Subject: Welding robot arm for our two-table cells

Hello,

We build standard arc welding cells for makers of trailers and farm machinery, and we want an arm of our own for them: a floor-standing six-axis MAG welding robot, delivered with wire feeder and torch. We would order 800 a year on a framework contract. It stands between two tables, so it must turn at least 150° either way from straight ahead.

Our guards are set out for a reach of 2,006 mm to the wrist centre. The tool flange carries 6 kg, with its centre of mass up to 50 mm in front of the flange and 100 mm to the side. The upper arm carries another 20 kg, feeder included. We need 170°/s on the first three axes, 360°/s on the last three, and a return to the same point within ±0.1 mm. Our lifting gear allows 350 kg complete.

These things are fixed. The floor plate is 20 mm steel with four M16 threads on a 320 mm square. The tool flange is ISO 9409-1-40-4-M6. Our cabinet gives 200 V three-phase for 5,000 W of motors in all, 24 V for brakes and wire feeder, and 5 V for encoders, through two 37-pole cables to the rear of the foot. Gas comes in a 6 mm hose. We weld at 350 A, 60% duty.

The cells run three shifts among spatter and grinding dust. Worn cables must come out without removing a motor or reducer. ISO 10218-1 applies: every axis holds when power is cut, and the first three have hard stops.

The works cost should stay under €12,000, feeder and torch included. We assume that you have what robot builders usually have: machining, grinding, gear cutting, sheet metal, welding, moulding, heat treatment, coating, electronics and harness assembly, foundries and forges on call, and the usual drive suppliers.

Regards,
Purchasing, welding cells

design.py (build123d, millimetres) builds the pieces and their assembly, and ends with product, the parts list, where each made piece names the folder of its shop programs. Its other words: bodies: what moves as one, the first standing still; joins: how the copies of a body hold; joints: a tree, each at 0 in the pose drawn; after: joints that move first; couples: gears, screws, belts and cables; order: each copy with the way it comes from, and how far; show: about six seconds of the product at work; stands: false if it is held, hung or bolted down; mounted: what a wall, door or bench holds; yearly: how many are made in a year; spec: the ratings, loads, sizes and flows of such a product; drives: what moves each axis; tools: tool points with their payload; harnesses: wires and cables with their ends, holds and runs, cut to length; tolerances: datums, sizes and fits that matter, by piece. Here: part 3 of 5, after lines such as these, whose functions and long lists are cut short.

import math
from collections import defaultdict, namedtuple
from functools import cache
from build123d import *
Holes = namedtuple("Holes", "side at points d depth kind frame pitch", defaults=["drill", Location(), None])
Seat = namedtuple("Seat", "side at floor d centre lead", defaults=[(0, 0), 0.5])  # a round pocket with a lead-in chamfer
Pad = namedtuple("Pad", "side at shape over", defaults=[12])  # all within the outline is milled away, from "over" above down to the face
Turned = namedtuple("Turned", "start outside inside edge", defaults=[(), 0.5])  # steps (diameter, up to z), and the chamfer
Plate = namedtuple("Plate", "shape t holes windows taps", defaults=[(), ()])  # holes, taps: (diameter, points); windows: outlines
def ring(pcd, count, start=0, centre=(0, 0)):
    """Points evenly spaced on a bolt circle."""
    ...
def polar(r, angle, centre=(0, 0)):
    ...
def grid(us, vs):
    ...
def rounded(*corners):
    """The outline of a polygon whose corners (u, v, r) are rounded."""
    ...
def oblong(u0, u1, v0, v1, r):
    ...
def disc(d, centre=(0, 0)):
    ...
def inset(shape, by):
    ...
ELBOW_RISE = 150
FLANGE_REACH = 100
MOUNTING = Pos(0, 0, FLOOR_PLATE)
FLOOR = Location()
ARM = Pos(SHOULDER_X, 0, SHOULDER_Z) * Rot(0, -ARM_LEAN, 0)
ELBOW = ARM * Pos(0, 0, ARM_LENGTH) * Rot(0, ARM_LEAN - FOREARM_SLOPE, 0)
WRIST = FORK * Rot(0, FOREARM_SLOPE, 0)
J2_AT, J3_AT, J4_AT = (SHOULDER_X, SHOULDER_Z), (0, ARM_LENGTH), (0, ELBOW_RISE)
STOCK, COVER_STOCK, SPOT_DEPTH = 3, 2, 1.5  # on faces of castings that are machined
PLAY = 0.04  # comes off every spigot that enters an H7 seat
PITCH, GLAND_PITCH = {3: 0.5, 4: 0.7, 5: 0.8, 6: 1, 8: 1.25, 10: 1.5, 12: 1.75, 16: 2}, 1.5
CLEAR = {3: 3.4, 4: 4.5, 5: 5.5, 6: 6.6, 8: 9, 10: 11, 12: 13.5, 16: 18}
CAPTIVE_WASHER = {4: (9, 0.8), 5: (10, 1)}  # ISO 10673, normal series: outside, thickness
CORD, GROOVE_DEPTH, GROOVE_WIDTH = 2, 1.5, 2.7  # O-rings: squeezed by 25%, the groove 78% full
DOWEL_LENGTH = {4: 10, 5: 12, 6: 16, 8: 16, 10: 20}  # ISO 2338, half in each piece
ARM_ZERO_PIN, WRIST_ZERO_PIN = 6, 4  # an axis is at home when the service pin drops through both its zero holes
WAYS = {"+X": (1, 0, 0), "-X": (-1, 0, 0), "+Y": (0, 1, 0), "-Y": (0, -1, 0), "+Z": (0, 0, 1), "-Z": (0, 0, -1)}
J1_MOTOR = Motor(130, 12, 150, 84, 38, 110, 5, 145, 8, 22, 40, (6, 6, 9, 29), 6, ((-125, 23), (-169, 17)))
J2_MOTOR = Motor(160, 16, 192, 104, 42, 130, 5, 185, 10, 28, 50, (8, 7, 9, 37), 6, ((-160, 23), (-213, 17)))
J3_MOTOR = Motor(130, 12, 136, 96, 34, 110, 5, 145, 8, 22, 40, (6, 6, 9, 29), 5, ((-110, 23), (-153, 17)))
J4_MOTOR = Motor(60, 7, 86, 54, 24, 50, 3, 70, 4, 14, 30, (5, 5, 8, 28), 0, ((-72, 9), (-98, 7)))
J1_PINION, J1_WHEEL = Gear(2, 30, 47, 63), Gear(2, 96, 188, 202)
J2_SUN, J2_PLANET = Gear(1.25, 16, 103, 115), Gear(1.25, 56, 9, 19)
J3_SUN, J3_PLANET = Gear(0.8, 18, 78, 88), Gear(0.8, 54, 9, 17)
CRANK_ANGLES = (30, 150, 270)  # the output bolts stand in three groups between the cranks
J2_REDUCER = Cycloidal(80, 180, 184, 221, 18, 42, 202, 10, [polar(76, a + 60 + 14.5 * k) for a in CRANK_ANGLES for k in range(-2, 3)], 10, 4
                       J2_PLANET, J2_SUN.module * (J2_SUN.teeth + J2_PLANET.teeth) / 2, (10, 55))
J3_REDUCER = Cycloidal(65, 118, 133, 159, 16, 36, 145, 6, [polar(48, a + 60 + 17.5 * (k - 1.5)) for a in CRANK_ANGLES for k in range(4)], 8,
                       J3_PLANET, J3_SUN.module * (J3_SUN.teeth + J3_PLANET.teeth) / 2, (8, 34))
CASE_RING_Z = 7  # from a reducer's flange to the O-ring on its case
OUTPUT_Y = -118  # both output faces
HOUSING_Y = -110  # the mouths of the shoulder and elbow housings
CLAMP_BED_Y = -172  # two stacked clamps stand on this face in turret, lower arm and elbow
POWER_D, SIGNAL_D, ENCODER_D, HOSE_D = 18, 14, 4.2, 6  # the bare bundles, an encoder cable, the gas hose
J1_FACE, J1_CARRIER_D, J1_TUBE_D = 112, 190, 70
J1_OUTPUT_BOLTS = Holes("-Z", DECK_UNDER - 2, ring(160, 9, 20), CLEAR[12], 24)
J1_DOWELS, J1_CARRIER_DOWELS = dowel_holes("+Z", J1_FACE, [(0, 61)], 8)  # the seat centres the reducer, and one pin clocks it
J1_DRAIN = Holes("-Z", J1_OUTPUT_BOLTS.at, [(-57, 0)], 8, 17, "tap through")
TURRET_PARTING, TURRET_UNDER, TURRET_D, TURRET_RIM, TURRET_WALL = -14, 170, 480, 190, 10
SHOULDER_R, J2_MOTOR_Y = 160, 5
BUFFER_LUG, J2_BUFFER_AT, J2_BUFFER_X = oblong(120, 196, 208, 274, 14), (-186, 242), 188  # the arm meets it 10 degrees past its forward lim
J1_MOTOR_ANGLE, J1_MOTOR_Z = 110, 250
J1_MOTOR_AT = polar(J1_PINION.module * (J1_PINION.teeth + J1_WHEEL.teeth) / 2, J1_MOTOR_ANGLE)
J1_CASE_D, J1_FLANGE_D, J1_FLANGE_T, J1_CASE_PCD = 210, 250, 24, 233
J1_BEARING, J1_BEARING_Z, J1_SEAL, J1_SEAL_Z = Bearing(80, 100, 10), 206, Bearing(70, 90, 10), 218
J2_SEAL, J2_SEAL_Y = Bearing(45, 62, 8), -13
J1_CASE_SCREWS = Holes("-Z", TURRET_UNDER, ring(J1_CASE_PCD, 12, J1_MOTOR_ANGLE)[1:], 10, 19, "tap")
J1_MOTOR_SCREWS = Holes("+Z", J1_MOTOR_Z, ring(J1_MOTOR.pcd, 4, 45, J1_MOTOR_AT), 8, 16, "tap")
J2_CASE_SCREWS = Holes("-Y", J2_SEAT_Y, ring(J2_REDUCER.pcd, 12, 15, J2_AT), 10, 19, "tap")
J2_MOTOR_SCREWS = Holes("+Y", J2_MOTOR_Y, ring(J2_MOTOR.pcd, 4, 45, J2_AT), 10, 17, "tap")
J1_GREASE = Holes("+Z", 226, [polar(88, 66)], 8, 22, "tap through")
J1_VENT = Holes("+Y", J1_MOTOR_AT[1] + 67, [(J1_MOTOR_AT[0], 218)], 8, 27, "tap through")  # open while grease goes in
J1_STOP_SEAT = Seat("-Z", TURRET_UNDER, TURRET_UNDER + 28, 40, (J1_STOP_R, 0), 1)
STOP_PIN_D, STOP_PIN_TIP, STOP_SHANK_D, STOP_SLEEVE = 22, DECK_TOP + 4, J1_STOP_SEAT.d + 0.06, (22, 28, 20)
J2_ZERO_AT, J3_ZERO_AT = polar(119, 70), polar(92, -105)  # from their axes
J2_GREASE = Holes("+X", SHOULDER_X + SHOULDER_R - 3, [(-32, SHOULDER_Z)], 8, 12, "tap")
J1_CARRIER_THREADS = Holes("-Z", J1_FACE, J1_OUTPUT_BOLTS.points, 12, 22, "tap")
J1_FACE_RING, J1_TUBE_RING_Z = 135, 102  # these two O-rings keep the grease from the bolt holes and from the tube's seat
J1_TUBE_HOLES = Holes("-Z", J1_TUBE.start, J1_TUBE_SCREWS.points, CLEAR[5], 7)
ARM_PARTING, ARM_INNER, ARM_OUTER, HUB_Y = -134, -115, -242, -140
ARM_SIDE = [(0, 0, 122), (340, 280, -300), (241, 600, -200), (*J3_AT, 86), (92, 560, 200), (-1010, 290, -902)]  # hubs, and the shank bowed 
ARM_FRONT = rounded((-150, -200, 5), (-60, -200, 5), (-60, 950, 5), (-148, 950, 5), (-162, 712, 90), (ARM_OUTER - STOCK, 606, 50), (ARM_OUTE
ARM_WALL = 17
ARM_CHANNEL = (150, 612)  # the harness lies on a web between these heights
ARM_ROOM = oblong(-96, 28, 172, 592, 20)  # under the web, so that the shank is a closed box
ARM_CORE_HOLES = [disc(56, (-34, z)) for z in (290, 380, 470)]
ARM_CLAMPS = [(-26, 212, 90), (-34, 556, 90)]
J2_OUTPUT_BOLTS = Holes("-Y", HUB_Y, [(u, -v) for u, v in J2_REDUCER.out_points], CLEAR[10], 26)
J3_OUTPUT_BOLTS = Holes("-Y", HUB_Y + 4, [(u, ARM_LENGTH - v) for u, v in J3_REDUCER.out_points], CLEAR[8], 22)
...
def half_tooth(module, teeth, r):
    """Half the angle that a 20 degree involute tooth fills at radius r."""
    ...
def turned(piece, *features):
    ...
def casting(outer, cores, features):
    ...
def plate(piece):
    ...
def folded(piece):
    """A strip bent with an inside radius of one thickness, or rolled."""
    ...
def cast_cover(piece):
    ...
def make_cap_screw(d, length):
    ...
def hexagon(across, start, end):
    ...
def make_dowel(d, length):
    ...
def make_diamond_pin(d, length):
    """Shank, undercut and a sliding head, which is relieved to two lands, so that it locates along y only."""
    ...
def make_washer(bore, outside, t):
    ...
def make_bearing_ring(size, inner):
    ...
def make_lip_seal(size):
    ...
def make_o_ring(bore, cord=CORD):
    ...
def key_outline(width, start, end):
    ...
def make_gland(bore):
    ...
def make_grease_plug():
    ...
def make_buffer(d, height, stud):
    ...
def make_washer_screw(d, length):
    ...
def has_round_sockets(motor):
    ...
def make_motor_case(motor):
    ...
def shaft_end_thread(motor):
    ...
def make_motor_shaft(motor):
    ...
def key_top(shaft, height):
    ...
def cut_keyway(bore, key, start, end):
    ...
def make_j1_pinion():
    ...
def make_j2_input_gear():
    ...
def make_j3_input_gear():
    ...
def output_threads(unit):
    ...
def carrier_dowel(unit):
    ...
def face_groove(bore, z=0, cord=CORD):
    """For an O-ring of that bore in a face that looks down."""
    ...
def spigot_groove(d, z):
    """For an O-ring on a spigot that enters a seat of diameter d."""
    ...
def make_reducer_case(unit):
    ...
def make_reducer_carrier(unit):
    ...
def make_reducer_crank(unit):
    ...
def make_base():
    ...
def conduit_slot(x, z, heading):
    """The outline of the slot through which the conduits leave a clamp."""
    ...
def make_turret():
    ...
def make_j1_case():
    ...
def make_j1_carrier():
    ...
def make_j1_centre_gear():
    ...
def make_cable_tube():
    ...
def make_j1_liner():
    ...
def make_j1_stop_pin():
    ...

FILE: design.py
# ================================================================ lower arm
@cache
def arm_outer():
    low, high = ARM_CHANNEL
    with BuildPart() as arm:
        add(drawn(ARM_SIDE, "Y", ARM_PARTING, (ARM_OUTER - 20, 0), (ARM_INNER, 14)))
        add(prism(ARM_FRONT, "X", -200, 200), mode=Mode.INTERSECT)
        fillet([e for e in arm.edges() if max((e @ t).Y for t in (0, 1)) < ARM_PARTING - 1 and not (e.geom_type == GeomType.LINE and abs((e % 0).X) > 0.999)], 5)
        trough = drawn(inset(ARM_SIDE, ARM_WALL + 1), "Y", ARM_OUTER - 20, (HUB_Y - 2, 6))
        web = prism(rounded((CLAMP_BED_Y - 2, low + 10, 20), (-120, low - 50, 2), (-120, high + 50, 2), (CLAMP_BED_Y - 2, high - 10, 20)), "X", -200, 200)
        add(trough - web, mode=Mode.SUBTRACT)
        for centre, reducer in (((0, 0), J2_REDUCER), (J3_AT, J3_REDUCER)):
            add(drawn(disc(reducer.output + 24, centre), "Y", ARM_PARTING, (OUTPUT_Y + 5 + STOCK, 0)))
        for span in ((26, J3_BUFFER_X + STOCK), (J3_REAR_X - STOCK, -96)):  # bosses of the J3 buffers
            add(drawn(oblong(*span, J3_BUFFER_AT[1] - 22, J3_BUFFER_AT[1] + 22, 6), "Y", ARM_PARTING, (J3_BUFFER_AT[0] - 22, 4), (ARM_PARTING + 5, 3)))
    return arm.part


@cache
def arm_core():
    with BuildPart() as core:
        add(prism(ARM_ROOM, "Y", CLAMP_BED_Y + 8, ARM_INNER - 10, 8))
        add([prism(oblong(x - 34, x + 34, z - 14, z + 14, 8), "Y", CLAMP_BED_Y, CLAMP_BED_Y + 22, 4) for x, z, _ in ARM_CLAMPS], mode=Mode.SUBTRACT)
        add(prism(J2_REAR_BOSS, "Y", CLAMP_BED_Y, ARM_INNER), mode=Mode.SUBTRACT)
        add([prism(hole, "Y", CLAMP_BED_Y - 2, CLAMP_BED_Y + 20) for hole in ARM_CORE_HOLES])
    return core.part


def make_lower_arm():
    return casting(arm_outer(), arm_core(), ARM_CUTS)


def make_arm_cover():
    return plate(ARM_COVER)


def make_j2_pressure_ring():
    return plate(J2_RING)


def make_j3_pressure_ring():
    return plate(J3_RING)


# ================================================================ elbow housing
def wing(wall, end):
    """The side box that takes the conduits, or with a wall the room in it."""
    rows = [(WING_LEFT, inset(WING_ROOT, -0.5)), (0, inset(WING_ROOT, -2.5)), (WING_ROOT_Y, WING_ROOT), (WING_WAIST_Y, WING_WAIST), (end, WING_END)]
    return flowing([(y, inset(shape, wall)) for y, shape in rows], "Y", 12)


@cache
def elbow_outer():
    side_box = wing(0, WING_Y - STOCK)
    with BuildPart() as elbow:
        add(drawn(ELBOW_BOX, "Y", 0, (ELBOW_RIGHT, 18), (ELBOW_LEFT, 18)))
        blend_in(elbow, drawn(ELBOW_NECK, "Y", 0, (HOUSING_Y + 1, 14), (NECK_LEFT, 16)), 12)
        blend_in(elbow, side_box.fillet(18, edges_at(side_box, "Y", WING_LEFT)), 12)
        blend_in(elbow, spun("X", J4_AT, (70, 130), (NOSE_R, 190, 60), (NOSE_R, NOSE_X + 5)), 12)
        add(drawn(inset(ELBOW_NECK[:1], 3), "Y", 0, (HOUSING_Y - STOCK, 0)))
        add(drawn(STOP_LUG, "Y", 0, (-84, 3)))
        add(drawn(disc(24, J3_ZERO_AT), "Y", 0, (HOUSING_Y - STOCK, 0)))
        add(drawn(BUFFER_PAD, "Y", 0, (BUFFER_PAD_Y, 3)))
        add(drawn(REAR_RIB, "Y", 0, (BUFFER_PAD_Y, 2)))
        add(drawn(oblong(INDEX_X - 13, INDEX_X + 13, ELBOW_RISE - 13, ELBOW_RISE + 13, 5), "Y", 0, (-INDEX_R, 2)))
        add(drawn(oblong(INDEX_X - 11, INDEX_X + 11, ELBOW_RISE - INDEX_R, ELBOW_RISE - 90, 3), "Y", 0, (-11, 2), (11, 2)))
        add(drawn(oblong(14, 92, 250, ELBOW_TOP + 5, 6), "Y", 0, (FEEDER_BRACKET_Y - 55, 3), (10, 3)))  # the feeder bracket's pad
    return elbow.part

@cache
def elbow_cores():
    x, z, way = ELBOW_CLAMP
    cheeks = rounded(*[(*polar(across, way + 90, polar(along, way, (x, z))), 4) for along, across in ((-8, -43), (70, -43), (70, 43), (-8, 43))])
    with BuildPart() as room:
        add(prism(oblong(12, J4_SEAT_X - 16, 96, ELBOW_TOP - 13, 16), "Y", ELBOW_RIGHT + ELBOW_WALL, ELBOW_LEFT - ELBOW_WALL, 10))
        add(wing(ELBOW_WALL + 2, WING_Y + 6) & prism(oblong(40, 300, 0, 300, 5), "Y", WING_Y + 16, WING_ROOT_Y - 2))
        add(prism(rounded((150, 108, 10), (198, 64, 10), (228, 68, 16), (259, 144, 24), (250, 252, 18), (184, 252, 18)), "Y", WING_Y - STOCK, WING_Y + 24))
        add(prism(cheeks, "Y", WING_Y - STOCK, CLAMP_BED_Y + 10), mode=Mode.SUBTRACT)  # they close round the clamps, against fingers and spatter
        add(prism(disc(68, (x, z)), "Y", WING_Y - STOCK, CLAMP_BED_Y - STOCK))
        add(prism(conduit_slot(*ELBOW_CLAMP), "Y", WING_Y - STOCK, CLAMP_BED_Y + 2))
        add(prism([(x, z, 35), (x + 4, z - 50, 35)], "Y", CLAMP_BED_Y - STOCK, CLAMP_BED_Y + 22), mode=Mode.SUBTRACT)  # bed of the conduit clamps
        add(prism(rounded((98, 6, 8), (180, 76, 8), (180, 120, 8), (52, 120, 8), (52, 84, 8), (90, 48, 40)), "Y", HOUSING_Y + 14, J3_MOTOR_Y - 12, 6))  # in the neck
        add(prism(rounded((212, 58, 10), (238, 58, 16), (271, 142, 40), (262, 264, 24), (212, 264, 10)), "Y", WING_ROOT_Y - 20, 36, 8))
        add(prism(REAR_WINDOW, "X", -8, 30))
        add(prism(oblong(4, 76, ELBOW_RIGHT, FEEDER_BOLTS.points[0][1] + 11, 8), "Z", ELBOW_TOP - 25, ELBOW_TOP, 3), mode=Mode.SUBTRACT)  # a ledge under the feeder's right screws
        add([prism(oblong(y - 10, y + 10, J4_MOTOR_AT[1] - 26, 300, 5), "X", J4_PLATE_X - STOCK, J4_SEAT_X) for y in (-42, 42)], mode=Mode.SUBTRACT)  # ribs for the J4 motor plate
        add(spun("X", J4_AT, (J4_UNIT_D / 2 - STOCK, 170), (J4_UNIT_D / 2 - STOCK, J4_SEAT_X + STOCK), (72, J4_SEAT_X + STOCK, 6), (NOSE_R - 14, 240, 10),
                 (NOSE_R - 14, J4_BEARING_X - 8, 10), (60, J4_BEARING_X - 8), (60, NOSE_X + 5)))  # in the nose
    r = J3_REDUCER.body / 2
    reducer = spun("Y", (0, 0), (r + 11, HOUSING_Y - STOCK), (r + 11, J3_SEAT_Y - STOCK), (r - STOCK, J3_SEAT_Y - STOCK), (r - STOCK, -46, 3), (21, -46), (21, J3_MOTOR_Y + STOCK))
    relief = prism(oblong(-120, 76, 45, 70, 10), "Y", J3_MOTOR_Y - 2, J3_MOTOR_Y + 8)  # under the motor's upper edge, close to the wall
    return [room.part, reducer + prism(J3_MOTOR_BAY, "Y", J3_MOTOR_Y + STOCK, NECK_LEFT + 14) + (relief - prism(J3_PAD_TOP, "Y", -30, 0))]


def make_elbow_housing():
    return casting(elbow_outer(), elbow_cores(), ELBOW_CUTS)


def make_elbow_side_cover():
    return plate(WING_COVER)


def make_elbow_rear_cover():
    return cast_cover(REAR_COVER)


# ================================================================ forearm and wrist castings
def make_j4_shaft():
    return turned(J4_SHAFT, J4_SHAFT_BOLTS, LINER_SCREWS, TUBE_BOLTS, J4_SHAFT_DOWEL, SHAFT_DOWEL, J4_ZERO)


def tube_outer(stock=0):
    back = TUBE_START + TUBE_FLANGE_T + 1.5
    return spun("Z", (0, 0), (TUBE_FLANGE_D / 2, TUBE_START - stock), (TUBE_FLANGE_D / 2, back, 4), (TUBE_D / 2 + 4, back + 1, 6),
                (TUBE_D / 2, back + 50, 100), (TUBE_D / 2, TUBE_END + stock))


def tube_core():
    r = TUBE_D / 2 - TUBE_WALL
    return spun("Z", (0, 0), (r - 6, TUBE_START - 8), (r - 6, TUBE_START + 14, 6), (r, TUBE_START + 36, 10), (r, TUBE_END - 42, 10), (r - 12, TUBE_END - 20, 6), (30, TUBE_END - 12, 2), (30, TUBE_END + 8))


def make_forearm_tube():
    return casting(tube_outer(), tube_core(), [*TUBE_SEATS, TUBE_FLANGE_BACK, TUBE_FLANGE_HOLES, FORK_BOLTS, TUBE_DOWEL, FORK_DOWEL, J4_ZERO_WAY])


@cache
def fork_outer():
    with BuildPart() as fork:
        add(drawn(FORK_SIDE, "Y", 0, (-FORK_HALF - STOCK, 3), (FORK_HALF + STOCK, 3), draft=1.1))
        add(spun("X", (0, 0), (TUBE_D / 2, FORK_REAR - 4), (TUBE_D / 2, FORK_SHOULDER, 5), (FORK_NECK_D / 2 + 4, FORK_SHOULDER + 0.5, 4), (FORK_NECK_D / 2, -352, 150), (FORK_NECK_D / 2 - 4, -320)))
        for s in (-1, 1):
            add(drawn(CHEEK_BAY, "Y", s * (FORK_HALF + STOCK), (s * (CHEEK_BAY_Y + 3), 3), draft=3), mode=Mode.SUBTRACT)
    return fork.part


@cache
def fork_cores():
    with BuildPart() as room:
        add(prism(FORK_ROOM, "Y", -29, 29, 5))
        add(prism(MOTOR_BAY, "Y", -FORK_HALF, FORK_HALF))
        add([prism(inset(BELT_BAY, 2), "Y", s * (BELT_BAY_Y + 2), s * (FORK_HALF + STOCK)) for s in (-1, 1)])
        add(spun("X", (0, 0), (30, FORK_REAR - 4), (30, FORK_REAR + 6), (28, FORK_SHOULDER), (28, -320)))
    with BuildPart() as gap:
        for s in (-1, 1):
            add(Solid.make_cylinder(SCOOP_R, 200, Plane((0, 0, 0), z_dir=spot("Y", 0, polar(1, 180 + s * SCOOP_ANGLE)))))
        add(prism(oblong(FORK_THROAT, 70, -60, 60, 4), "Z", -70, 70))
        add(prism(oblong(-170, 60, -THROAT_HALF, THROAT_HALF, 4), "Z", -60, 60), mode=Mode.INTERSECT)
        add([prism(disc(2 * FORK_R + 6), "Y", s * (CHEEK_Y - 2), s * FORK_HALF) for s in (-1, 1)], mode=Mode.SUBTRACT)  # the pivot's bosses
    return [room.part, gap.part]


def make_fork():
    return casting(fork_outer(), fork_cores(), FORK_CUTS)


def make_fork_cover():
    return cast_cover(FORK_COVER)


@cache
def wrist_outer():
    with BuildPart() as wrist:
        add(prism(disc(2 * WRIST_R), "Y", -60, 60))
        add(drawn(oblong(-WRIST_HALF - STOCK, WRIST_HALF + STOCK, -60, 60, 4), "X", 0, (-60, 0), (60, 0)), mode=Mode.INTERSECT)  # the faces have draft until they are milled
        add(spun("Z", (0, 0), (J6_HOUSING_R, J6_SEAT_Z - STOCK), (J6_HOUSING_R, -57, 6), (35, -49, 6), (35, 0)))
    return wrist.part


def make_wrist_body():
    with BuildPart() as wrist:
        add(wrist_outer())
        machine(*WRIST_CUTS)
    return wrist.part


# ================================================================ belts and pulleys
def pulley_grooves(teeth, d, width, depth):
    return [[(*polar(r, k * 360 / teeth), width / 2) for r in (d / 2 - depth + width / 2, d / 2 + width)] for k in range(teeth)]


def make_j4_pulley():
    with BuildPart() as pulley:
        revolve(half_section(J4_PULLEY), Axis.Z)
        add([prism(g, "Z", J4_PULLEY.start, J4_PULLEY.outside[0][1]) for g in pulley_grooves(J4_PULLEY_TEETH, J4_PULLEY_D, J4_GROOVE, J4_GROOVE_DEPTH)], mode=Mode.SUBTRACT)
        machine(J4_PULLEY_HOLES)
    return pulley.part


def set_screw_threads(bore):
    """One on the key, one across it."""
    return [Holes(side, bore / 2 + PULLEY_HUB, [(0, PULLEY_HUB / 2)], 3, PULLEY_HUB + 0.6, "tap through") for side in ("+X", "+Y")]


def pulley_rim(pitch, teeth, belt_width, start, hub, bores):
    """A hub's steps, a flange, the teeth and a second flange; the last of the bores runs to the end."""
    d, end = pitch * teeth / math.pi - 2 * BELT_LINE[pitch], PULLEY_TEETH_Z + belt_width + 1.5
    revolve(half_section(Turned(start, [*hub, (d + 4, PULLEY_TEETH_Z), (d, end), (d + 4, end + 1)], [*bores[:-1], (bores[-1], end + 1)], 0.15)), Axis.Z)
    add([prism(g, "Z", PULLEY_TEETH_Z, end) for g in pulley_grooves(teeth, d, 0.66 * pitch, 0.44 * pitch)], mode=Mode.SUBTRACT)


def make_motor_pulley(pitch, teeth, belt_width, motor):
    with BuildPart() as pulley:
        pulley_rim(pitch, teeth, belt_width, 0, [(motor.shaft + 2 * PULLEY_HUB, PULLEY_HUB)], [motor.shaft + 0.02])
        cut_keyway(motor.shaft, motor.key, 0, motor.shaft_length)
        machine(*set_screw_threads(motor.shaft))
    return pulley.part


def make_wrist_pulley():
    start, face = PULLEY_Y - PULLEY_AT, PULLEY_FACE - PULLEY_AT
    with BuildPart() as pulley:
        pulley_rim(3, WRIST_PULLEY_TEETH, WRIST_BELT_WIDTH, start, [(12, start + 1), (16, PULLEY_HUB)], [(SMALL_BEARING.bore, face), END_WASHER[1] + 0.4])
        cut_keyway(SMALL_BEARING.bore, SMALL_KEY, start, face)
    return pulley.part


def make_set_screw(d, length):
    with BuildPart() as screw:
        revolve(half_section(Turned(-length, [(d, 0)], edge=d / 10)), Axis.Z)
        with BuildSketch():
            RegularPolygon(d / 4, 6, major_radius=False)
        extrude(amount=-d / 2, mode=Mode.SUBTRACT)
    return screw.part


def make_belt(pitch, teeth, first, second, centres, width):
    """A toothed belt round a pulley at the origin and one at x = centres; a tooth lies on -x."""
    r1, r2 = (n * pitch / (2 * math.pi) for n in (first, second))
    line = wire([(0, 0, r1), (centres, 0, r2)])
    start, land = line.param_at_point((-r1, 0, 0)), BELT_LINE[pitch]
    inside = []
    for k in range(teeth):
        for along, deep in ((-0.27, 0), (-0.13, 0.36), (0.13, 0.36), (0.27, 0)):
            t = (start + (k + along) / teeth) % 1
            inside.append(line @ t + Vector(0, 0, 1).cross(line % t) * (land + deep * pitch))
    with BuildPart() as belt:
        extrude(Face(wire([(0, 0, r1 + 0.25 * pitch), (centres, 0, r2 + 0.25 * pitch)]), [Wire.make_polygon(inside)]), width / 2, both=True)
    return belt.part


def make_j4_motor_plate():
    return plate(J4_PLATE)


def make_wrist_motor_plate():
    return plate(WRIST_PLATE)


# ================================================================ strain wave units; z = 0 is the face that they seat on
J4_OUTPUT_THREADS = Holes("+Z", J4_OUT_Z, J4_SHAFT_BOLTS.points, 4, 7, "tap")
J4_INPUT_THREADS = Holes("-Z", J4_IN_Z, J4_PULLEY_HOLES.points, 3, 6.5, "tap")
J5_OUTPUT_THREADS = Holes("+Z", FLAT_OUT_Z, J5_OUTPUT_BOLTS.points, 4, 9, "tap through")
J6_OUTPUT_THREADS = J5_OUTPUT_THREADS._replace(points=FLANGE_HOLES.points)
J5_OUTPUT_DOWEL, J6_OUTPUT_DOWEL = (J6_DOWEL._replace(at=FLAT_OUT_Z, points=holes.points) for holes in (J5_DOWEL, J6_DOWEL))


def make_j4_unit_housing():
    return turned(Turned(-J4_UNIT_DEPTH, [(J4_UNIT_D - PLAY, 0), (J4_UNIT_FLANGE, J4_UNIT_T), (J4_UNIT_D, 17)],
                         [(J4_IN_D + 0.1, -20), (64.1, 3.95), (82.1, 13.05), (J4_OUT_D + 0.1, 17)], 0.3),
                  Holes("-Z", 0, ring(J4_UNIT_PCD, 12), CLEAR[4], J4_UNIT_T, "spot"))


def make_j4_unit_output():
    return turned(Turned(-19, [(64, 4), (82, 13), (J4_OUT_D - PLAY, J4_OUT_Z)], [(62, 4), (35.1, J4_OUT_Z)], 0.3), J4_OUTPUT_THREADS, J4_OUTPUT_DOWEL._replace(at=J4_OUT_Z))


def make_j4_unit_input():
    return turned(Turned(J4_IN_Z, [(J4_IN_D - PLAY, -19.9), (61.8, -9), (40, 3.9), (35, J4_OUT_Z - 0.5)], [(J4_BORE, J4_OUT_Z - 0.5)], 0.3), J4_INPUT_THREADS)


def make_flat_unit_case():
    points = ring(FLAT_PCD, 12, 15)
    with BuildPart() as case:
        revolve(half_section(Turned(-2, [(FLAT_PILOT - PLAY, 0), (FLAT_D, FLAT_T)], [(43.3, 6), (56.1, 14), (FLAT_OUT_D + 0.1, FLAT_T)], 0.3)), Axis.Z)
        face_groove(FLAT_RING, cord=FLAT_CORD)
        machine(Holes("+Z", FLAT_T, points, CLEAR[3], FLAT_T, "spot"), Holes("+Z", FLAT_T, points, 6, 3.5, "spot"),
                Holes("+Z", FLAT_T, J6_ZERO.points, CLEAR[WRIST_ZERO_PIN], FLAT_T, "spot"))
    return case.part


def make_flat_unit_output(threads, dowel, bore, depth):
    return turned(Turned(0.1, [(43.2, 6.05), (56, 13.95), (FLAT_OUT_D, FLAT_OUT_Z)], edge=0.1), Seat("-Z", 0, 6.1, 42, lead=0), threads, dowel,
                  Seat("+Z", FLAT_OUT_Z, FLAT_OUT_Z - depth, bore))


def make_wave_generator(piece):
    with BuildPart() as plug:
        revolve(half_section(piece), Axis.Z)
        cut_keyway(SMALL_BEARING.bore, SMALL_KEY, piece.start, piece.inside[0][1])
    return plug.part


def make_j4_liner():
    return turned(LINER, LINER_HOLES)


def make_centring_disc():
    return turned(CENTRING_DISC, DISC_GLANDS)


def cartridge_housing(piece, spigot, ring_z, holes):
    with BuildPart() as housing:
        revolve(half_section(piece), Axis.Z)
        spigot_groove(spigot, ring_z)
        machine(holes)
    return housing.part


def make_j5_input_housing():
    return cartridge_housing(J5_HOUSING, J5_SPIGOT, J5_HOUSING_RING_Z, J5_HOUSING_HOLES)


def key_places(shaft):
    """Where a wrist shaft's two keys lie: the middles of their undersides."""
    _, height, length = SMALL_KEY
    return [facing("+X", key_top(SMALL_BEARING.bore, height) - height, (0, z)) for z in (shaft.start + 1.5 + length / 2, shaft.outside[-1][1] - 1.5 - length / 2)]


def key_seats(shaft):
    width, height, length = SMALL_KEY
    return [Pad("+X", p.position.X, key_outline(width, p.position.Z - length / 2, p.position.Z + length / 2), height) for p in key_places(shaft)]


def end_threads(shaft):
    return [Holes(side, at, [(0, 0)], 3, 7.5, "tap") for side, at in (("-Z", shaft.start), ("+Z", shaft.outside[-1][1]))]


def make_pulley_shaft():
    return turned(PULLEY_SHAFT, *key_seats(PULLEY_SHAFT), *end_threads(PULLEY_SHAFT))


def make_bevel_shaft():
    return turned(BEVEL_SHAFT, *key_seats(BEVEL_SHAFT), *end_threads(BEVEL_SHAFT))


def make_bevel_cartridge():
    return cartridge_housing(CARTRIDGE, CARTRIDGE_SPIGOT, CARTRIDGE_RING_Z, CARTRIDGE_HOLES)


def make_bevel_spacer():
    return turned(SPACER)


def bevel_flank():
    """Points on one flank of a mitre gear's tooth gap, from root to tip, in the plane that touches the back cone."""
    cone = BEVEL_MODULE * BEVEL_TEETH / math.sqrt(2)  # the cone distance, and the radius of the equivalent spur gear
    teeth, base = 2 * cone / BEVEL_MODULE, cone * math.cos(math.radians(20))
    points = []
    for r in (cone - BEVEL_ROOT, base, cone + 0.4, cone + 1.15 * BEVEL_MODULE):
        half = (180 / teeth - half_tooth(BEVEL_MODULE, teeth, r)) * math.sqrt(2) * max(base / r, 1)
        point = Vector(*polar(r / math.sqrt(2), half), (2 * cone - r) / math.sqrt(2))
        points.append(point * (cone * math.sqrt(2) / (point.X + point.Z)))
    return points


def make_mitre_gear(hand):
    sections = []
    for size in (0.66, 0.76, 0.86, 0.96, 1.06):
        left, right = ([Vector(p.X, side * p.Y, p.Z) * size for p in bevel_flank()] for side in (1, -1))
        gap = Wire([Edge.make_line(right[0], left[0]), Edge.make_line(*left[:2]), Edge.make_three_point_arc(*left[1:]), Edge.make_line(left[3], right[3]),
                    Edge.make_three_point_arc(*right[:0:-1]), Edge.make_line(right[1], right[0])])
        sections.append(gap.rotate(Axis.Z, hand * math.degrees(math.log(size) * math.tan(math.radians(BEVEL_SPIRAL)) * math.sqrt(2))))
    with BuildPart() as gear:
        with BuildSketch(Plane.XZ):
            Polygon((SMALL_BEARING.bore / 2, HUB_FACE), *[(d / 2, z) for d, z in BEVEL_BLANK], (SMALL_BEARING.bore / 2, BEVEL_BACK), align=None)
        revolve(axis=Axis.Z)
        with PolarLocations(0, BEVEL_TEETH):
            add(Solid.make_loft(sections), mode=Mode.SUBTRACT)
        cut_keyway(SMALL_BEARING.bore, SMALL_KEY, HUB_FACE, BEVEL_BACK)
    return gear.part


def make_tool_flange():
    return turned(FLANGE, FLANGE_RECESS, FLANGE_THREADS, FLANGE_DOWEL, FLANGE_HOLES, FLANGE_SINKS, FLANGE_BACK_DOWEL)


# ================================================================ torch
SENSOR_THREADS = Holes("-X", SENSOR_FACE, INSULATOR_HOLES.points, 5, 10, "tap")
NECK_END = Pos(TORCH_X - NECK_R, 0, NECK_BEND) * Rot(0, NECK_ANGLE, 0) * Pos(NECK_R, 0, 0) * Rot(180, 0, 0)  # z runs on toward the tip


def make_torch_mount():
    with BuildPart() as mount:
        extrude(sketch(MOUNT_SHAPE, "Z", MOUNT_UNDER), MOUNT_T, dir=(0, 0, 1))
        extrude(sketch(disc(FLANGE_RECESS.d - PLAY), "Z", -FLANGE_REACH), MOUNT_SPIGOT, dir=(0, 0, 1))
        machine(*MOUNT_CUTS)
    return mount.part


def make_angle_bracket():
    with BuildPart() as bracket:
        extrude(sketch(BRACKET_SHAPE, "Y"), MOUNT_HALF, both=True)
        machine(*BRACKET_CUTS)
    return bracket.part


def make_insulator():
    with BuildPart() as block:
        extrude(sketch(INSULATOR_SHAPE, "X", BRACKET_X), SENSOR_FACE - BRACKET_X, dir=(1, 0, 0))
        machine(*INSULATOR_CUTS)
    return block.part


def make_insert():
    bore, outside, length = INSERT
    return turned(Turned(-length, [(outside, 0)], [(bore, 0)], 0.4))


def sunk_screw_heads(d, *places):
    """The screws that hold a bought unit together."""
    for place in places:
        add(place * prism(disc(2 * d + 1), "Z", -d, 6), mode=Mode.SUBTRACT)
        add(place * Pos(0, 0, -d - 0.5) * make_cap_screw(d, 2))


def make_sensor_body():
    with BuildPart() as body:
        add(prism([(TORCH_X + 2, 0, 31), (SENSOR_FACE + 3, 28, 3), (SENSOR_FACE + 3, -28, 3)], "Z", SENSOR_WAIST, SENSOR_TOP, 2))
        add(spun("Z", (TORCH_CABLE_X, 0), (14, SENSOR_TOP), (14, TORCH_NUT_TOP, 2)))  # the torch cable's nut
        add(spun("Z", (SENSOR_PLUG_X, 0), (6, SENSOR_TOP), (6, SENSOR_TOP + 24), (10, SENSOR_TOP + 30, 5), (10, SENSOR_TOP + 76, 5), (5, SENSOR_PLUG_TOP)))  # the sensor's plug
        sunk_screw_heads(3, *[Pos(TORCH_X + 2, 0) * Rot(0, 0, turn) * facing("+X", 31, (0, z)) for turn in (-40, 40) for z in (SENSOR_TOP - 10, SENSOR_WAIST + 10)])
        machine(SENSOR_THREADS, SENSOR_DOWELS[1])
    return body.part


def make_sensor_boot():
    with BuildPart() as boot:
        add(spun("Z", (TORCH_X, 0), (26, SENSOR_END), (33, SENSOR_END + 8, 6), (33, SENSOR_END + 26), (30, SENSOR_END + 29), (35, SENSOR_END + 33, 2), (35, SENSOR_WAIST, 3)))
    return boot.part


def make_torch_nut():
    with BuildPart() as nut:
        add(spun("Z", (TORCH_X, 0), (14, NUT_END), (22, NUT_END + 7, 3), (22, SENSOR_END)))
        add(prism(oblong(TORCH_X + 13, TORCH_X + 24, -0.6, 0.6, 0.3), "Z", NUT_END, SENSOR_END - 4), mode=Mode.SUBTRACT)  # slit, to clamp the neck
        sunk_screw_heads(3, *[Pos(TORCH_X, 0) * Rot(0, 0, turn) * facing("+X", 22, (0, SENSOR_END - 7)) for turn in (-30, 30)])
    return nut.part


def make_torch_neck():
    with BuildPart() as neck:
        with BuildLine() as path:
            Line((TORCH_X, 0, NUT_END), (TORCH_X, 0, NECK_BEND))
            TangentArc((TORCH_X, 0, NECK_BEND), NECK_END.position, tangent=(0, 0, -1))
            Line(NECK_END.position, (NECK_END * Pos(0, 0, HOLDER_FROM)).position)
        with BuildSketch(Plane(origin=(TORCH_X, 0, NUT_END))):
            Circle(NECK_D / 2)
            Circle(3, mode=Mode.SUBTRACT)
        sweep(path=path.line)
    return neck.part


def make_tip_holder():
    with BuildPart() as holder:
        add(NECK_END * turned(Turned(HOLDER_FROM, [(20, NOZZLE_FROM), (14, NOZZLE_FROM + 14), (7, NOZZLE_TO + 2)], [(1.4, NOZZLE_TO + 2)])))
    return holder.part


def make_nozzle():
    with BuildPart() as nozzle:
        add(NECK_END * spun("Z", (0, 0), (9.5, NOZZLE_FROM), (9.5, NOZZLE_TO - 22), (7, NOZZLE_TO)))
        add(NECK_END * spun("Z", (0, 0), (7, NOZZLE_FROM), (7, NOZZLE_TO - 22), (6, NOZZLE_TO)), mode=Mode.SUBTRACT)
    return nozzle.part


# ================================================================ wire feeder
def make_feeder_bracket():
    return folded(FEEDER_BRACKET)


def make_conduit_bracket():
    return folded(CONDUIT_BRACKET)

def make_feeder():
    with BuildPart() as feeder:
        add(prism(FEEDER_FRAME, "Y", -30, 40))
        add(prism(oblong(-166, -18, -39, 48, 8), "Y", -30, 12), mode=Mode.SUBTRACT)
        add(prism(oblong(-88, -4, -30, 34, 5), "Z", FEEDER_THREADS.at, -43))  # insulating foot
        for centre in grid((-122, -62), (-19, 19)):  # two driven and two pressure rolls
            add(spun("Y", centre, (6, -22), (6, -12), (18, -12), (18, -1), (17, 0), (18, 1), (18, 8), (8, 8), (8, 14)))
        add(spun("Y", (-70, -1), (42, 30), (42, 84, 8)))  # gearbox
        add(spun("X", (52, 0), (30, -70), (30, 80, 8)))  # motor
        add(spun("X", (0, 0), (8, -204), (8, -190), (12, -190), (12, -170)))  # wire inlet
        add(spun("X", (22, -28), (5, -198), (5, -190), (9, -190), (9, -170)))  # M10 terminal for the welding supply's cable
        for (end, *centre), r in ((FEEDER_SOCKET, 9), (FEEDER_BARB, 5), (FEEDER_SENSOR_SOCKET, 4)):
            add(spun("X", centre, (r, -5), (r, end)))
        machine(FEEDER_THREADS, FEEDER_KNOBS, FEEDER_OUTLET)
    return feeder.part


def make_feeder_window():
    with BuildPart() as window:
        add(prism(FEEDER_FRAME, "Y", -36, -30, 1.5))
        machine(Holes("-Y", -36, FEEDER_KNOBS.points, CLEAR[5], 7))
    return window.part


def make_feeder_knob():
    with BuildPart() as knob:
        revolve(half_section(Turned(-13, [(5, 0), (10, 6), (20, 22)], edge=0.6)), Axis.Z)
        with PolarLocations(10.6, 12):
            Hole(1.4)
    return knob.part


def make_feeder_outlet():
    with BuildPart() as outlet:
        hexagon(27, 0, 16)
        revolve(half_section(Turned(-10, [(12, 0), (20, 36)])), Axis.Z)
    return outlet.part


def make_cable_boot():
    with BuildPart() as boot:
        add(flowing([(x, oblong(-w, w, -h, h, 0.8 * w)) for x, w, h in ((36, 16, 19), (50, 20, 26), (96, 20, 26), (140, 17, 20), (BOOT_END, 15, 16))], "X"))
        sunk_screw_heads(3, *[facing("-Y", y, point) for y, point in ((-15, (54, -17)), (-15, (54, 17)), (-14, (165, -7)))])  # they join its two shells
    return boot.part


def make_cable_support():
    with BuildPart() as support:
        add(spun("Z", (0, 0), (SUPPORT_D / 2, 0, 1), (SUPPORT_D / 2, SUPPORT_LENGTH / 2, 100), (SUPPORT_TIP_D / 2, SUPPORT_LENGTH, 1.5)))
    return support.part


# ================================================================ sockets, board and battery
def make_socket_plate():
    return plate(SOCKET_PLATE)


def make_base_lid():
    return plate(LID)


def make_encoder_board():
    w, h = BOARD_SIZE
    return plate(Plate(oblong(-w / 2, w / 2, -h / 2, h / 2, 2), BOARD_T, [(3.2, BOARD_HOLES)]))


def make_harness_bracket():
    return folded(HARNESS_BRACKET)


def make_panel_socket(size):
    half = size.flange / 2
    with BuildPart() as socket:
        revolve(half_section(Turned(-14, [(size.d, 4), (size.d + 4, 24)])), Axis.Z)
        extrude(sketch(oblong(-half, half, -half, half, 5)), 4, dir=(0, 0, 1))
        machine(Seat("+Z", 24, 10, size.d - 2))
        with GridLocations(size.pitch, size.pitch, 2, 2):
            Hole(CLEAR[4] / 2)
    return socket.part


def make_gas_inlet():
    with BuildPart() as fitting:
        revolve(half_section(Turned(-12, [(8, 1), (12, 24)])), Axis.Z)
        hexagon(17, 0, 8)
        Hole(2)
    return fitting.part


def make_board_post():
    with BuildPart() as post:
        hexagon(5.5, 0, BOARD_GAP)
        revolve(half_section(Turned(-4, [(3, 1)], edge=0.3)), Axis.Z)
        machine(Holes("+Z", BOARD_GAP, [(0, 0)], 3, 6, "spot"))
    return post.part


def make_tie_post():
    with BuildPart() as post:
        hexagon(13, 0, TIE_POST_LENGTH)
        revolve(half_section(Turned(-12, [(8, 1)])), Axis.Z)
    return post.part


def make_battery():
    with BuildPart() as pack:
        add(prism(oblong(-16, 16, -39, 39, 5), "Z", -17, 0, 1))
        machine(BATTERY_EARS)
    return pack.part


# ================================================================ the pieces, and the order in which they are fitted
PAINT = "#dfe9cf paint"
PIECES, MAKERS, PLACES = {}, {}, {}
BODIES, JOINS, ORDER = defaultdict(list, base=[]), [], []


def xyz(place, point=(0, 0, 0)):
    return [round(v, 3) for v in (place * Pos(*point)).position]


def sited(place, point=(0, 0, 0)):
    """A point of the robot as it stands on its floor plate."""
    return xyz(MOUNTING * place, point)


def heading(place, way=(0, 0, 1)):
    return [round(v, 6) for v in ((place * Pos(*way)).position - place.position).normalized()]


def made(name, make, material, finish, **more):
    PIECES[name], MAKERS[name] = {"folder": name.lower().replace(" ", "_"), "material": material, "finish": finish, **more}, make
    return name


def bought(name, sold_as, make, *sizes, **more):
    PIECES[name], MAKERS[name] = {"bought": sold_as, **more}, lambda: make(*sizes)
    return name


def threads(*tapped):
    return [{"male": False, "d": h.d, "pitch": pitch_of(h), "from": xyz(p), "to": xyz(p, (0, 0, -h.depth))} for h in tapped for p in mouths(h)]


def stud(d, length, pitch=None):
    return [{"male": True, "d": d, "pitch": pitch or PITCH[d], "from": [0, 0, 0], "to": [0, 0, -length]}]


def stand(name, body, *places):
    """Stands copies of a piece on a body, and gives their names."""
    known = PLACES.setdefault(name, [])
    names = [f"{name}-{len(known) + k + 1}" for k in range(len(places))]
    known += places
    BODIES[body] += names
    return names


def step(steps, names, place=None, travel=40, **more):
    """The copies come along the place's z from travel away (from -z if it is negative)."""
    if isinstance(travel, list):  # several moves, from their place outward
        more["path"] = [[round(v * math.hypot(*move), 3) for v in heading(place, move)] for move in travel]
    elif place:
        more.update({"from": heading(place, (0, 0, travel)), "travel": abs(travel)})
    steps.append({"put": names, **more})


def put(steps, name, body, places, travel=40):
    places = places if isinstance(places, list) else [places]
    names = stand(name, body, *places)
    step(steps, names, places[0] if steps else None, travel)
    return names[0]


def put_group(steps, name, group, place, travel, **more):
    steps.append({"group": name, "steps": group})
    step(steps, ["@" + name], place, travel, **more)


def pressed(steps, name, body, places, into, travel=20):
    names = stand(name, body, *places)
    step(steps, names, places[0], travel)
    JOINS.extend([copy, into, "press"] for copy in names)


def dowels(steps, body, frame, holes, into):
    """Pressed half their length into one piece; the next piece slides onto them."""
    length = DOWEL_LENGTH[holes.d]
    name = bought(f"Dowel {holes.d}x{length}", f"ISO2338 {holes.d}x{length}", make_dowel, holes.d, length)
    pressed(steps, name, body, [frame * p for p in mouths(holes, -length / 2)], into, length)


def diamond_pins(steps, body, frame, holes, into, centre=(0, 0)):
    """Pressed in like dowels. They only clock the next piece about the pilot or round dowel at centre, and leave their distance from it free."""
    length = DOWEL_LENGTH[holes.d]
    name = bought(f"Diamond pin {holes.d}x{length}", f"diamond locating pin {holes.d} x {length}, hardened and ground", make_diamond_pin, holes.d, length,
                  material="alloy steel", finish="ground steel", grams=round(0.0055 * holes.d ** 2 * length, 1))
    places = [Plane(p.position, x_dir=p.position - spot(holes.side, p.position.dot(spot(holes.side, 1)), centre), z_dir=WAYS[holes.side]).location for p in mouths(holes, -length / 2)]
    pressed(steps, name, body, [frame * p for p in places], into, length)


def dowel_pair(steps, body, frame, holes, into):
    """A round dowel and a diamond pin."""
    first, second = holes.points
    dowels(steps, body, frame, holes._replace(points=[first]), into)
    diamond_pins(steps, body, frame, holes._replace(points=[second]), into, first)


def screws(steps, body, frame, holes, lift, d, length, path=None):
    """Socket cap screws, class 12.9 and fitted with medium thread locker, whose heads bear lift above the holes' face."""
    name = bought(f"Screw M{d}x{length}", f"ISO4762 M{d}x{length}", make_cap_screw, d, length, finish="blackened steel")
    return put(steps, name, body, [frame * p for p in mouths(holes, lift)], path or length + 2)


def slot_screws(steps, body, frame, holes, lift, length):
    """A motor plate's screws, whose washers bridge the slots in which the belt is tensioned."""
    d = holes.d
    name = bought(f"Washer screw M{d}x{length}", f"socket cap screw M{d}x{length}, class 10.9, with captive hardened washer and thread lock", make_washer_screw, d, length,
                  material="alloy steel", finish="blackened steel", grams=d * length / 20, threads=stud(d, length - CAPTIVE_WASHER[d][1]))
    put(steps, name, body, [frame * p for p in mouths(holes, lift)], length + 2)


def output_bolts(axis, make, plate_size, holes, d, length):
    """The lower arm's bolts and their pressure ring. A film of sealant on the carrier's face keeps the grease from their holes; it isn't drawn"""
    put(ORDER, made(f"{axis} pressure ring", make, RING_STEEL, PAINT), "lower arm", ARM * facing(holes.side, holes.at))
    screws(ORDER, "lower arm", ARM, holes, plate_size.t, d, length)


def bearing(steps, name, sold_as, size, place, travel, housing, shaft, **more):
    """A ball bearing; housing and shaft are (body, the copy that holds the ring, the join)."""
    names = []
    for word, (body, seat, join) in (("outer", housing), ("inner", shaft)):
        names += stand(bought(f"{name} {word} ring", sold_as, make_bearing_ring, size, word == "inner", **more), body, place)
        JOINS.append([names[-1], seat, join])
    step(steps, names, place, travel)


def lip_seal(steps, name, size, body, place, travel, housing):
    name = bought(name, "rotary shaft seal {} x {} x {}, type A, nbr".format(*size), make_lip_seal, size, material="rubber NBR", finish="black rubber", grams=size.outside * size.width // 20)
    JOINS.append([put(steps, name, body, place, travel), housing, "press"])  # its rubber jacket is sold oversize, and drawn as fitted


def face_ring(steps, name, body, bore, place, cord=CORD, travel=-10):
    put(steps, bought(name, f"ORING {bore}x{cord}", make_o_ring, bore, cord), body, place * Pos(0, 0, GROOVE_DEPTH * cord / CORD / 2), travel)


def spigot_ring(steps, name, body, d, place):
    """An O-ring that is stretched over a spigot into its groove."""
    bore = round(d - 2 * GROOVE_DEPTH)
    step(steps, stand(bought(name, f"ORING {bore}x{CORD}", make_o_ring, bore), body, place), in_place="opened")


def motor(name, size, rating, grams, body, rotor, place, shaft_place=None):
    """The first step of a motor's group. Its key is drawn as part of the shaft."""
    sold_as = f"AC servo motor 200 V {rating}, to {5000 if has_round_sockets(size) else 6000} rpm, with oil seal, 24 V spring brake and 17-bit absolute encoder"
    case = bought(name, sold_as, make_motor_case, size, material="aluminium", finish="black paint", grams=0.85 * grams)
    shaft = bought(name + " shaft", sold_as, make_motor_shaft, size, material="steel", finish="bright steel", grams=0.15 * grams,
                   threads=threads(shaft_end_thread(size)) if size.end_screw else [])
    return [{"put": stand(case, body, place) + stand(shaft, rotor, shaft_place or place)}]


def motor_pulley(steps, name, pitch, teeth, width, size, body, place):
    name = bought(name, f"timing pulley HTD {pitch}M, {teeth} teeth, {width} mm belt, bore {size.shaft} with keyway", make_motor_pulley, pitch, teeth, width, size,
                  material="aluminium", finish="aluminium", grams=pitch * teeth * width // 28, threads=threads(*set_screw_threads(size.shaft)))
    put(steps, name, body, place, 25)
    for thread, tip in zip(set_screw_threads(size.shaft), (key_top(size.shaft, size.key[1]), size.shaft / 2)):
        put(steps, bought("Set screw M3x4", "ISO4026 M3x4", make_set_screw, 3, 4), body, place * mouths(thread._replace(at=tip + 4))[0], 8)


def belt(steps, name, body, place, pitch, teeth, *sizes):
    name = bought(name, f"timing belt round-tooth {pitch} mm, {sizes[-1]} wide, endless, {pitch * teeth} long, {teeth} teeth", make_belt, pitch, teeth, *sizes,
                  material="rubber", finish="black rubber", grams=10, flexible=True)
    step(steps, stand(name, body, place), in_place="wound")  # laid over the pulleys while the motor plate is slack


def cycloidal(steps, axis, unit, rating, grams, body, case_place, carrier_place):
    sold_as = f"cycloidal reducer, two stages, {rating}, with angular contact main bearings and output seal"
    steel = {"material": "alloy steel", "finish": "grey steel"}
    names = stand(bought(f"{axis} reducer case", sold_as, make_reducer_case, unit, grams=0.35 * grams, **steel), body, case_place)
    names += stand(bought(f"{axis} reducer carrier", sold_as, make_reducer_carrier, unit, grams=0.56 * grams, threads=threads(output_threads(unit)), **steel), "lower arm", carrier_place)
    crank = bought(f"{axis} reducer crank", sold_as, make_reducer_crank, unit, grams=0.03 * grams, **steel)
    sun_teeth = round(2 * unit.crank / unit.gear.module) - unit.gear.teeth
    for k, angle in enumerate(CRANK_ANGLES, 1):
        meshed = Rot(0, 0, (angle * sun_teeth + 180) / unit.gear.teeth)  # with the input gear, which has a tooth on +x
        names += stand(crank, f"{axis} crank {k}", carrier_place * Rot(0, 0, angle) * Pos(unit.crank, 0, 0) * meshed)
    group = [{"put": names}]
    spigot_ring(group, f"{axis} case O ring", body, unit.body, case_place * Pos(0, 0, unit.flange_to + CASE_RING_Z))
    diamond_pins(group, "lower arm", carrier_place, carrier_dowel(unit), f"{axis} reducer carrier-1")
    put_group(steps, f"{axis} reducer", group, case_place, -100)


def wave_generator(steps, axis, piece, place):
    put(steps, bought(f"{axis} wave generator", FLAT_UNITS[axis], make_wave_generator, piece, material="bearing steel", finish="bright steel", grams=50), f"{axis} input", place)


def flat_unit(steps, axis, place, output_body, output_place, case_screws, tapped, dowel, *bore):
    """Case and output go on over the wave generator."""
    face_ring(steps, "Wrist case O ring", "wrist", FLAT_RING, place, FLAT_CORD, 40)
    names = stand(bought(f"{axis} reducer case", FLAT_UNITS[axis], make_flat_unit_case, material="alloy steel", finish="blackened steel", grams=290), "wrist", place)
    names += stand(bought(f"{axis} reducer output", FLAT_UNITS[axis], make_flat_unit_output, tapped, dowel, *bore, material="bearing steel", finish="bright steel", grams=150,
                          threads=threads(tapped)), output_body, output_place)
    step(steps, names, place, 40)
    screws(steps, "wrist", WRIST, case_screws, FLAT_T - 3.5, 3, 20)


def glands(steps, body, frame, holes, bores):
    for place, bore in zip(mouths(holes), bores):
        name = bought(f"Cable gland {bore}", f"cable gland M16x1.5, closed to {bore} mm" + ", with reducing seal" * (bore < 5), make_gland, bore, material="brass", finish="brass" if bore == HOSE_D else "nickel",
                      grams=24, threads=stud(16, 8, GLAND_PITCH))
        put(steps, name, body, frame * place, 12)


def buffer(steps, name, body, place, d, height, thread):
    put(steps, bought(name, f"urethane buffer {d} x {height} with M{thread} stud", make_buffer, d, height, thread, material="TPU", finish="#e2c25c plastic", grams=d * height // 20,
                      threads=stud(thread, 1.4 * thread)), body, place, 20)


def fit_base_and_turret():
    put(ORDER, made("Base", make_base, "cast iron", PAINT), "base", FLOOR)

    turret = []
    put(turret, made("Turret", make_turret, "ductile iron", PAINT), "turret", FLOOR)
    pressed(turret, made("J1 stop pin", make_j1_stop_pin, "alloy steel 42CrMo4", "blackened steel"), "turret", [Pos(*J1_STOP_SEAT.centre)], "Turret-1", -40)
    sleeve = bought("J1 stop sleeve", "urethane sleeve {} x {} x {}, 90 Shore A".format(*STOP_SLEEVE), make_washer, *STOP_SLEEVE, material="TPU", finish="#e2c25c plastic", grams=6)
    JOINS.append([put(turret, sleeve, "turret", Pos(*J1_STOP_SEAT.centre, STOP_PIN_TIP + 3), -30), "J1 stop pin-1", "glue"])
    lip_seal(turret, "J1 seal", J1_SEAL, "turret", facing("-Z", J1_SEAL_Z + J1_SEAL.width), 70, "Turret-1")
    # J2's peak torque and the weight at the shoulder tilt it with 2,950 N m.
    sold_as = "cycloidal reducer, hollow, 36.75 to 1, 1176 N m, with centre gear, output seal and angular contact main bearings for a moment of 3920 N m"
    steel = {"material": "alloy steel", "finish": "grey steel"}
    gear, unit = [], []
    put(gear, bought("J1 centre gear", sold_as, make_j1_centre_gear, grams=2600, **steel), "J1 input", Rot(0, 0, J1_MOTOR_ANGLE))
    bearing(gear, "J1 gear bearing", "thin section bearing 80 x 100 x 10, radial, 15 kN", J1_BEARING, Pos(0, 0, J1_BEARING_Z), 20, ("turret", "Turret-1", "glue"),
            ("J1 input", "J1 centre gear-1", "press"), material="bearing steel", grams=75)  # pressed on by its inner ring, with the gear on the anvil
    put_group(turret, "J1 centre gear", gear, FLOOR, -70)
    step(unit, stand(bought("J1 reducer case", sold_as, make_j1_case, grams=6500, **steel), "turret", FLOOR)
         + stand(bought("J1 reducer carrier", sold_as, make_j1_carrier, grams=11000, threads=threads(J1_CARRIER_THREADS), **steel), "base", FLOOR))
    spigot_ring(unit, "J1 case O ring", "turret", J1_CASE_D, Pos(0, 0, TURRET_UNDER + CASE_RING_Z))
    diamond_pins(unit, "base", FLOOR, J1_CARRIER_DOWELS, "J1 reducer carrier-1")
    put_group(turret, "J1 reducer", unit, FLOOR, -70)
    screws(turret, "turret", FLOOR, J1_CASE_SCREWS, J1_FLANGE_T, 10, 40)
    face_ring(turret, "J1 O ring", "base", J1_FACE_RING, Pos(0, 0, J1_FACE))
    put_group(ORDER, "turret", turret, FLOOR, 100)
    screws(ORDER, "base", FLOOR, J1_OUTPUT_BOLTS, 0, 12, 40)
    tube = []
    put(tube, made("Cable tube", make_cable_tube, "steel C45", "blackened steel"), "base", FLOOR)
    pressed(tube, made("J1 liner", make_j1_liner, "acetal (POM)", "white plastic"), "base", [FLOOR], "Cable tube-1", 160)
    spigot_ring(tube, "Tube O ring", "base", J1_TUBE_D, Pos(0, 0, J1_TUBE_RING_Z))
    put_group(ORDER, "cable tube", tube, FLOOR, -250)
    screws(ORDER, "base", FLOOR, J1_TUBE_HOLES, 0, 5, 14)

    place = facing("-Z", J1_MOTOR_Z, J1_MOTOR_AT)
    meshed = place * Rot(0, 0, 180 / J1_PINION.teeth - J1_MOTOR_ANGLE)
    drive = motor("J1 motor", J1_MOTOR, "1500 W, 7.2 N m", 8400, "turret", "J1 rotor", place * Rot(0, 0, 180), meshed)
    put(drive, made("J1 pinion", make_j1_pinion, GEAR_STEEL, "ground steel"), "J1 rotor", meshed)
    screws(drive, "J1 rotor", meshed, shaft_end_thread(J1_MOTOR), 16, 6, 30)
    put_group(ORDER, "J1 motor", drive, place, -80)
    screws(ORDER, "turret", FLOOR, J1_MOTOR_SCREWS, J1_MOTOR.plate, 8, 25)  # the flange closes the grease chamber, on a film of sealant that isn't drawn
    plug = bought("Grease plug", "screw plug M8 with collar and sealing ring", make_grease_plug, material="steel", finish="zinc steel", grams=5, threads=stud(8, 8))
    for port in (J1_GREASE, J1_VENT, J2_GREASE):
        put(ORDER, plug, "turret", mouths(port), 12)
    put(ORDER, plug, "base", mouths(J1_DRAIN), 12)
    buffer(ORDER, "J2 buffer", "turret", facing("+X", J2_BUFFER_X, J2_BUFFER_AT), 46, 28, 10)


def fit_shoulder():
    lip_seal(ORDER, "J2 seal", J2_SEAL, "turret", facing("-Y", J2_SEAL_Y + J2_SEAL.width, J2_AT), -30, "Turret-1")
    cycloidal(ORDER, "J2", J2_REDUCER, "141 to 1, 1225 N m", 13900, "turret", facing("+Y", OUTPUT_Y, J2_AT), ARM * facing("+Y", OUTPUT_Y))
    screws(ORDER, "turret", FLOOR, J2_CASE_SCREWS, J2_REDUCER.flange_to - J2_REDUCER.flange_from, 10, 40)
    meshed = ARM * facing("-Y", J2_MOTOR_Y)
    drive = motor("J2 motor", J2_MOTOR, "2000 W, 9.5 N m", 15000, "turret", "J2 rotor", facing("-Y", J2_MOTOR_Y, J2_AT) * Rot(0, 0, 180), meshed)
    put(drive, made("J2 input gear", make_j2_input_gear, GEAR_STEEL, "ground steel"), "J2 rotor", meshed, 50)
    screws(drive, "J2 rotor", meshed, shaft_end_thread(J2_MOTOR), J2_SUN.end - J2_MOTOR.shaft_length, 6, 80)
    put_group(ORDER, "J2 motor", drive, meshed, -140)
    screws(ORDER, "turret", FLOOR, J2_MOTOR_SCREWS, J2_MOTOR.plate, 10, 30)
    face_ring(ORDER, "J2 O ring", "lower arm", J2_REDUCER.output - 8, ARM * facing("+Y", OUTPUT_Y))
    step(ORDER, stand(made("Lower arm", make_lower_arm, CAST_ALUMINIUM, PAINT), "lower arm", ARM), facing("-Y", 0), 60)
    output_bolts("J2", make_j2_pressure_ring, J2_RING, J2_OUTPUT_BOLTS, 10, 45)
    put(ORDER, "Grease plug", "lower arm", [ARM * mouths(port)[0] for port in GREASE_OUTLETS], 12)
    buffer(ORDER, "J3 buffer", "lower arm", ARM * facing("+X", J3_BUFFER_X, J3_BUFFER_AT), 30, 22, 8)
    for thread in REAR_BUFFER_THREADS:
        buffer(ORDER, "Rear buffer", "lower arm", ARM * mouths(thread)[0], *REAR_BUFFER)


def fit_elbow():
    elbow = []
    put(elbow, made("Elbow housing", make_elbow_housing, CAST_ALUMINIUM, PAINT), "elbow", ELBOW)
    lip_seal(elbow, "J3 seal", J3_SEAL, "elbow", ELBOW * facing("-Y", J3_SEAL_Y + J3_SEAL.width), -30, "Elbow housing-1")
    output = ARM * facing("+Y", OUTPUT_Y, J3_AT)
    cycloidal(elbow, "J3", J3_REDUCER, "121 to 1, 412 N m", 6300, "elbow", ELBOW * facing("+Y", OUTPUT_Y), output)
    screws(elbow, "elbow", ELBOW, J3_CASE_SCREWS, J3_REDUCER.flange_to - J3_REDUCER.flange_from, 6, 35)
    meshed = ARM * facing("-Y", J3_MOTOR_Y, J3_AT)
    drive = motor("J3 motor", J3_MOTOR, "1100 W, 5.3 N m", 7000, "elbow", "J3 rotor", ELBOW * facing("-Y", J3_MOTOR_Y) * Rot(0, 0, 180), meshed)
    put(drive, made("J3 input gear", make_j3_input_gear, GEAR_STEEL, "ground steel"), "J3 rotor", meshed)
    screws(drive, "J3 rotor", meshed, shaft_end_thread(J3_MOTOR), J3_SUN.end - J3_MOTOR.shaft_length, 5, 60)
    put_group(elbow, "J3 motor", drive, meshed, -170)
    screws(elbow, "elbow", ELBOW, J3_MOTOR_SCREWS, J3_MOTOR.plate, 8, 25)
    put(elbow, "Grease plug", "elbow", ELBOW * mouths(J3_GREASE)[0], 12)
    face_ring(elbow, "J3 O ring", "lower arm", J3_REDUCER.output - 8, output)

    seat, sold_as = ROLL * Pos(0, 0, J4_SEAT_X), "strain wave reducer with 29 mm hollow shaft and crossed roller bearing, size 25, ratio 50, 39 N m"
    unit = [{"put": stand(bought("J4 reducer housing", sold_as, make_j4_unit_housing, material="alloy steel", finish="grey steel", grams=1450), "elbow", seat)
             + stand(bought("J4 reducer output", sold_as, make_j4_unit_output, material="bearing steel", grams=430, threads=threads(J4_OUTPUT_THREADS)), "forearm", seat)
             + stand(bought("J4 wave generator", sold_as, make_j4_unit_input, material="alloy steel", grams=200, threads=threads(J4_INPUT_THREADS)), "J4 input", seat)}]
    put(unit, made("J4 pulley", make_j4_pulley, ALUMINIUM, "anodised aluminium"), "J4 input", ROLL, -20)
    screws(unit, "J4 input", ROLL, J4_PULLEY_HOLES, 0, 3, 20)
    put_group(elbow, "J4 reducer", unit, ROLL, 190)
    screws(elbow, "elbow", ELBOW, J4_UNIT_SCREWS, J4_UNIT_T, 4, 16)
    bearing(elbow, "J4 bearing", "thin section bearing 100 x 125 x 13, radial, 18.3 kN", J4_BEARING, ROLL * Pos(0, 0, J4_BEARING_X), 40, ("elbow", "Elbow housing-1", "glue"),
            ("forearm", "J4 shaft-1", "glue"), material="bearing steel", grams=155)  # the shaft slides in by hand, so no force passes through the balls
    lip_seal(elbow, "J4 seal", J4_SEAL, "elbow", ROLL * facing("-Z", NOSE_X), -20, "Elbow housing-1")
    shaft = []
    put(shaft, made("J4 shaft", make_j4_shaft, "ductile iron", PAINT), "forearm", ROLL)
    diamond_pins(shaft, "forearm", ROLL, J4_SHAFT_DOWEL, "J4 shaft-1")
    dowels(shaft, "forearm", ROLL, SHAFT_DOWEL, "J4 shaft-1")
    put(shaft, made("J4 liner", make_j4_liner, "acetal (POM)", "white plastic"), "forearm", ROLL, 210)
    screws(shaft, "forearm", ROLL, LINER_HOLES, 0, 3, 10)
    put_group(elbow, "J4 shaft", shaft, ROLL, 190)
    screws(elbow, "forearm", seat, J4_OUTPUT_THREADS, 10, 4, 16)
    place = ELBOW * facing("+X", J4_PLATE_X - J4_PLATE.t, J4_MOTOR_AT)
    meshed = place * Rot(0, 0, 90)
    drive = motor("J4 motor", J4_MOTOR, "200 W, 0.64 N m", 1300, "elbow", "J4 rotor", place * Rot(0, 0, 180), meshed)
    put(drive, made("J4 motor plate", make_j4_motor_plate, PLATE_STEEL, "zinc steel"), "elbow", place)
    screws(drive, "elbow", place, Holes("-Z", 0, ring(J4_MOTOR.pcd, 4, 45), 4, J4_PLATE.t), J4_MOTOR.plate, 4, 12)
    motor_pulley(drive, "J4 motor pulley", 5, J4_MOTOR_TEETH, J4_BELT_WIDTH, J4_MOTOR, "J4 rotor", meshed * Pos(0, 0, J4_BELT_X - J4_PLATE_X + J4_PLATE.t - BELT_EDGE - J4_BELT_WIDTH / 2))
    put_group(elbow, "J4 motor", drive, place, -180)
    belt(elbow, "J4 belt", "elbow", ROLL * Pos(0, 0, J4_BELT_X) * Rot(0, 0, 90), 5, J4_BELT_TEETH, J4_PULLEY_TEETH, J4_MOTOR_TEETH, J4_BELT_CENTRES, J4_BELT_WIDTH)
    slot_screws(elbow, "elbow", ELBOW, J4_PLATE_SCREWS, J4_PLATE.t, 14)
    put_group(ORDER, "elbow", elbow, output, 12)
    output_bolts("J3", make_j3_pressure_ring, J3_RING, J3_OUTPUT_BOLTS, 8, 35)
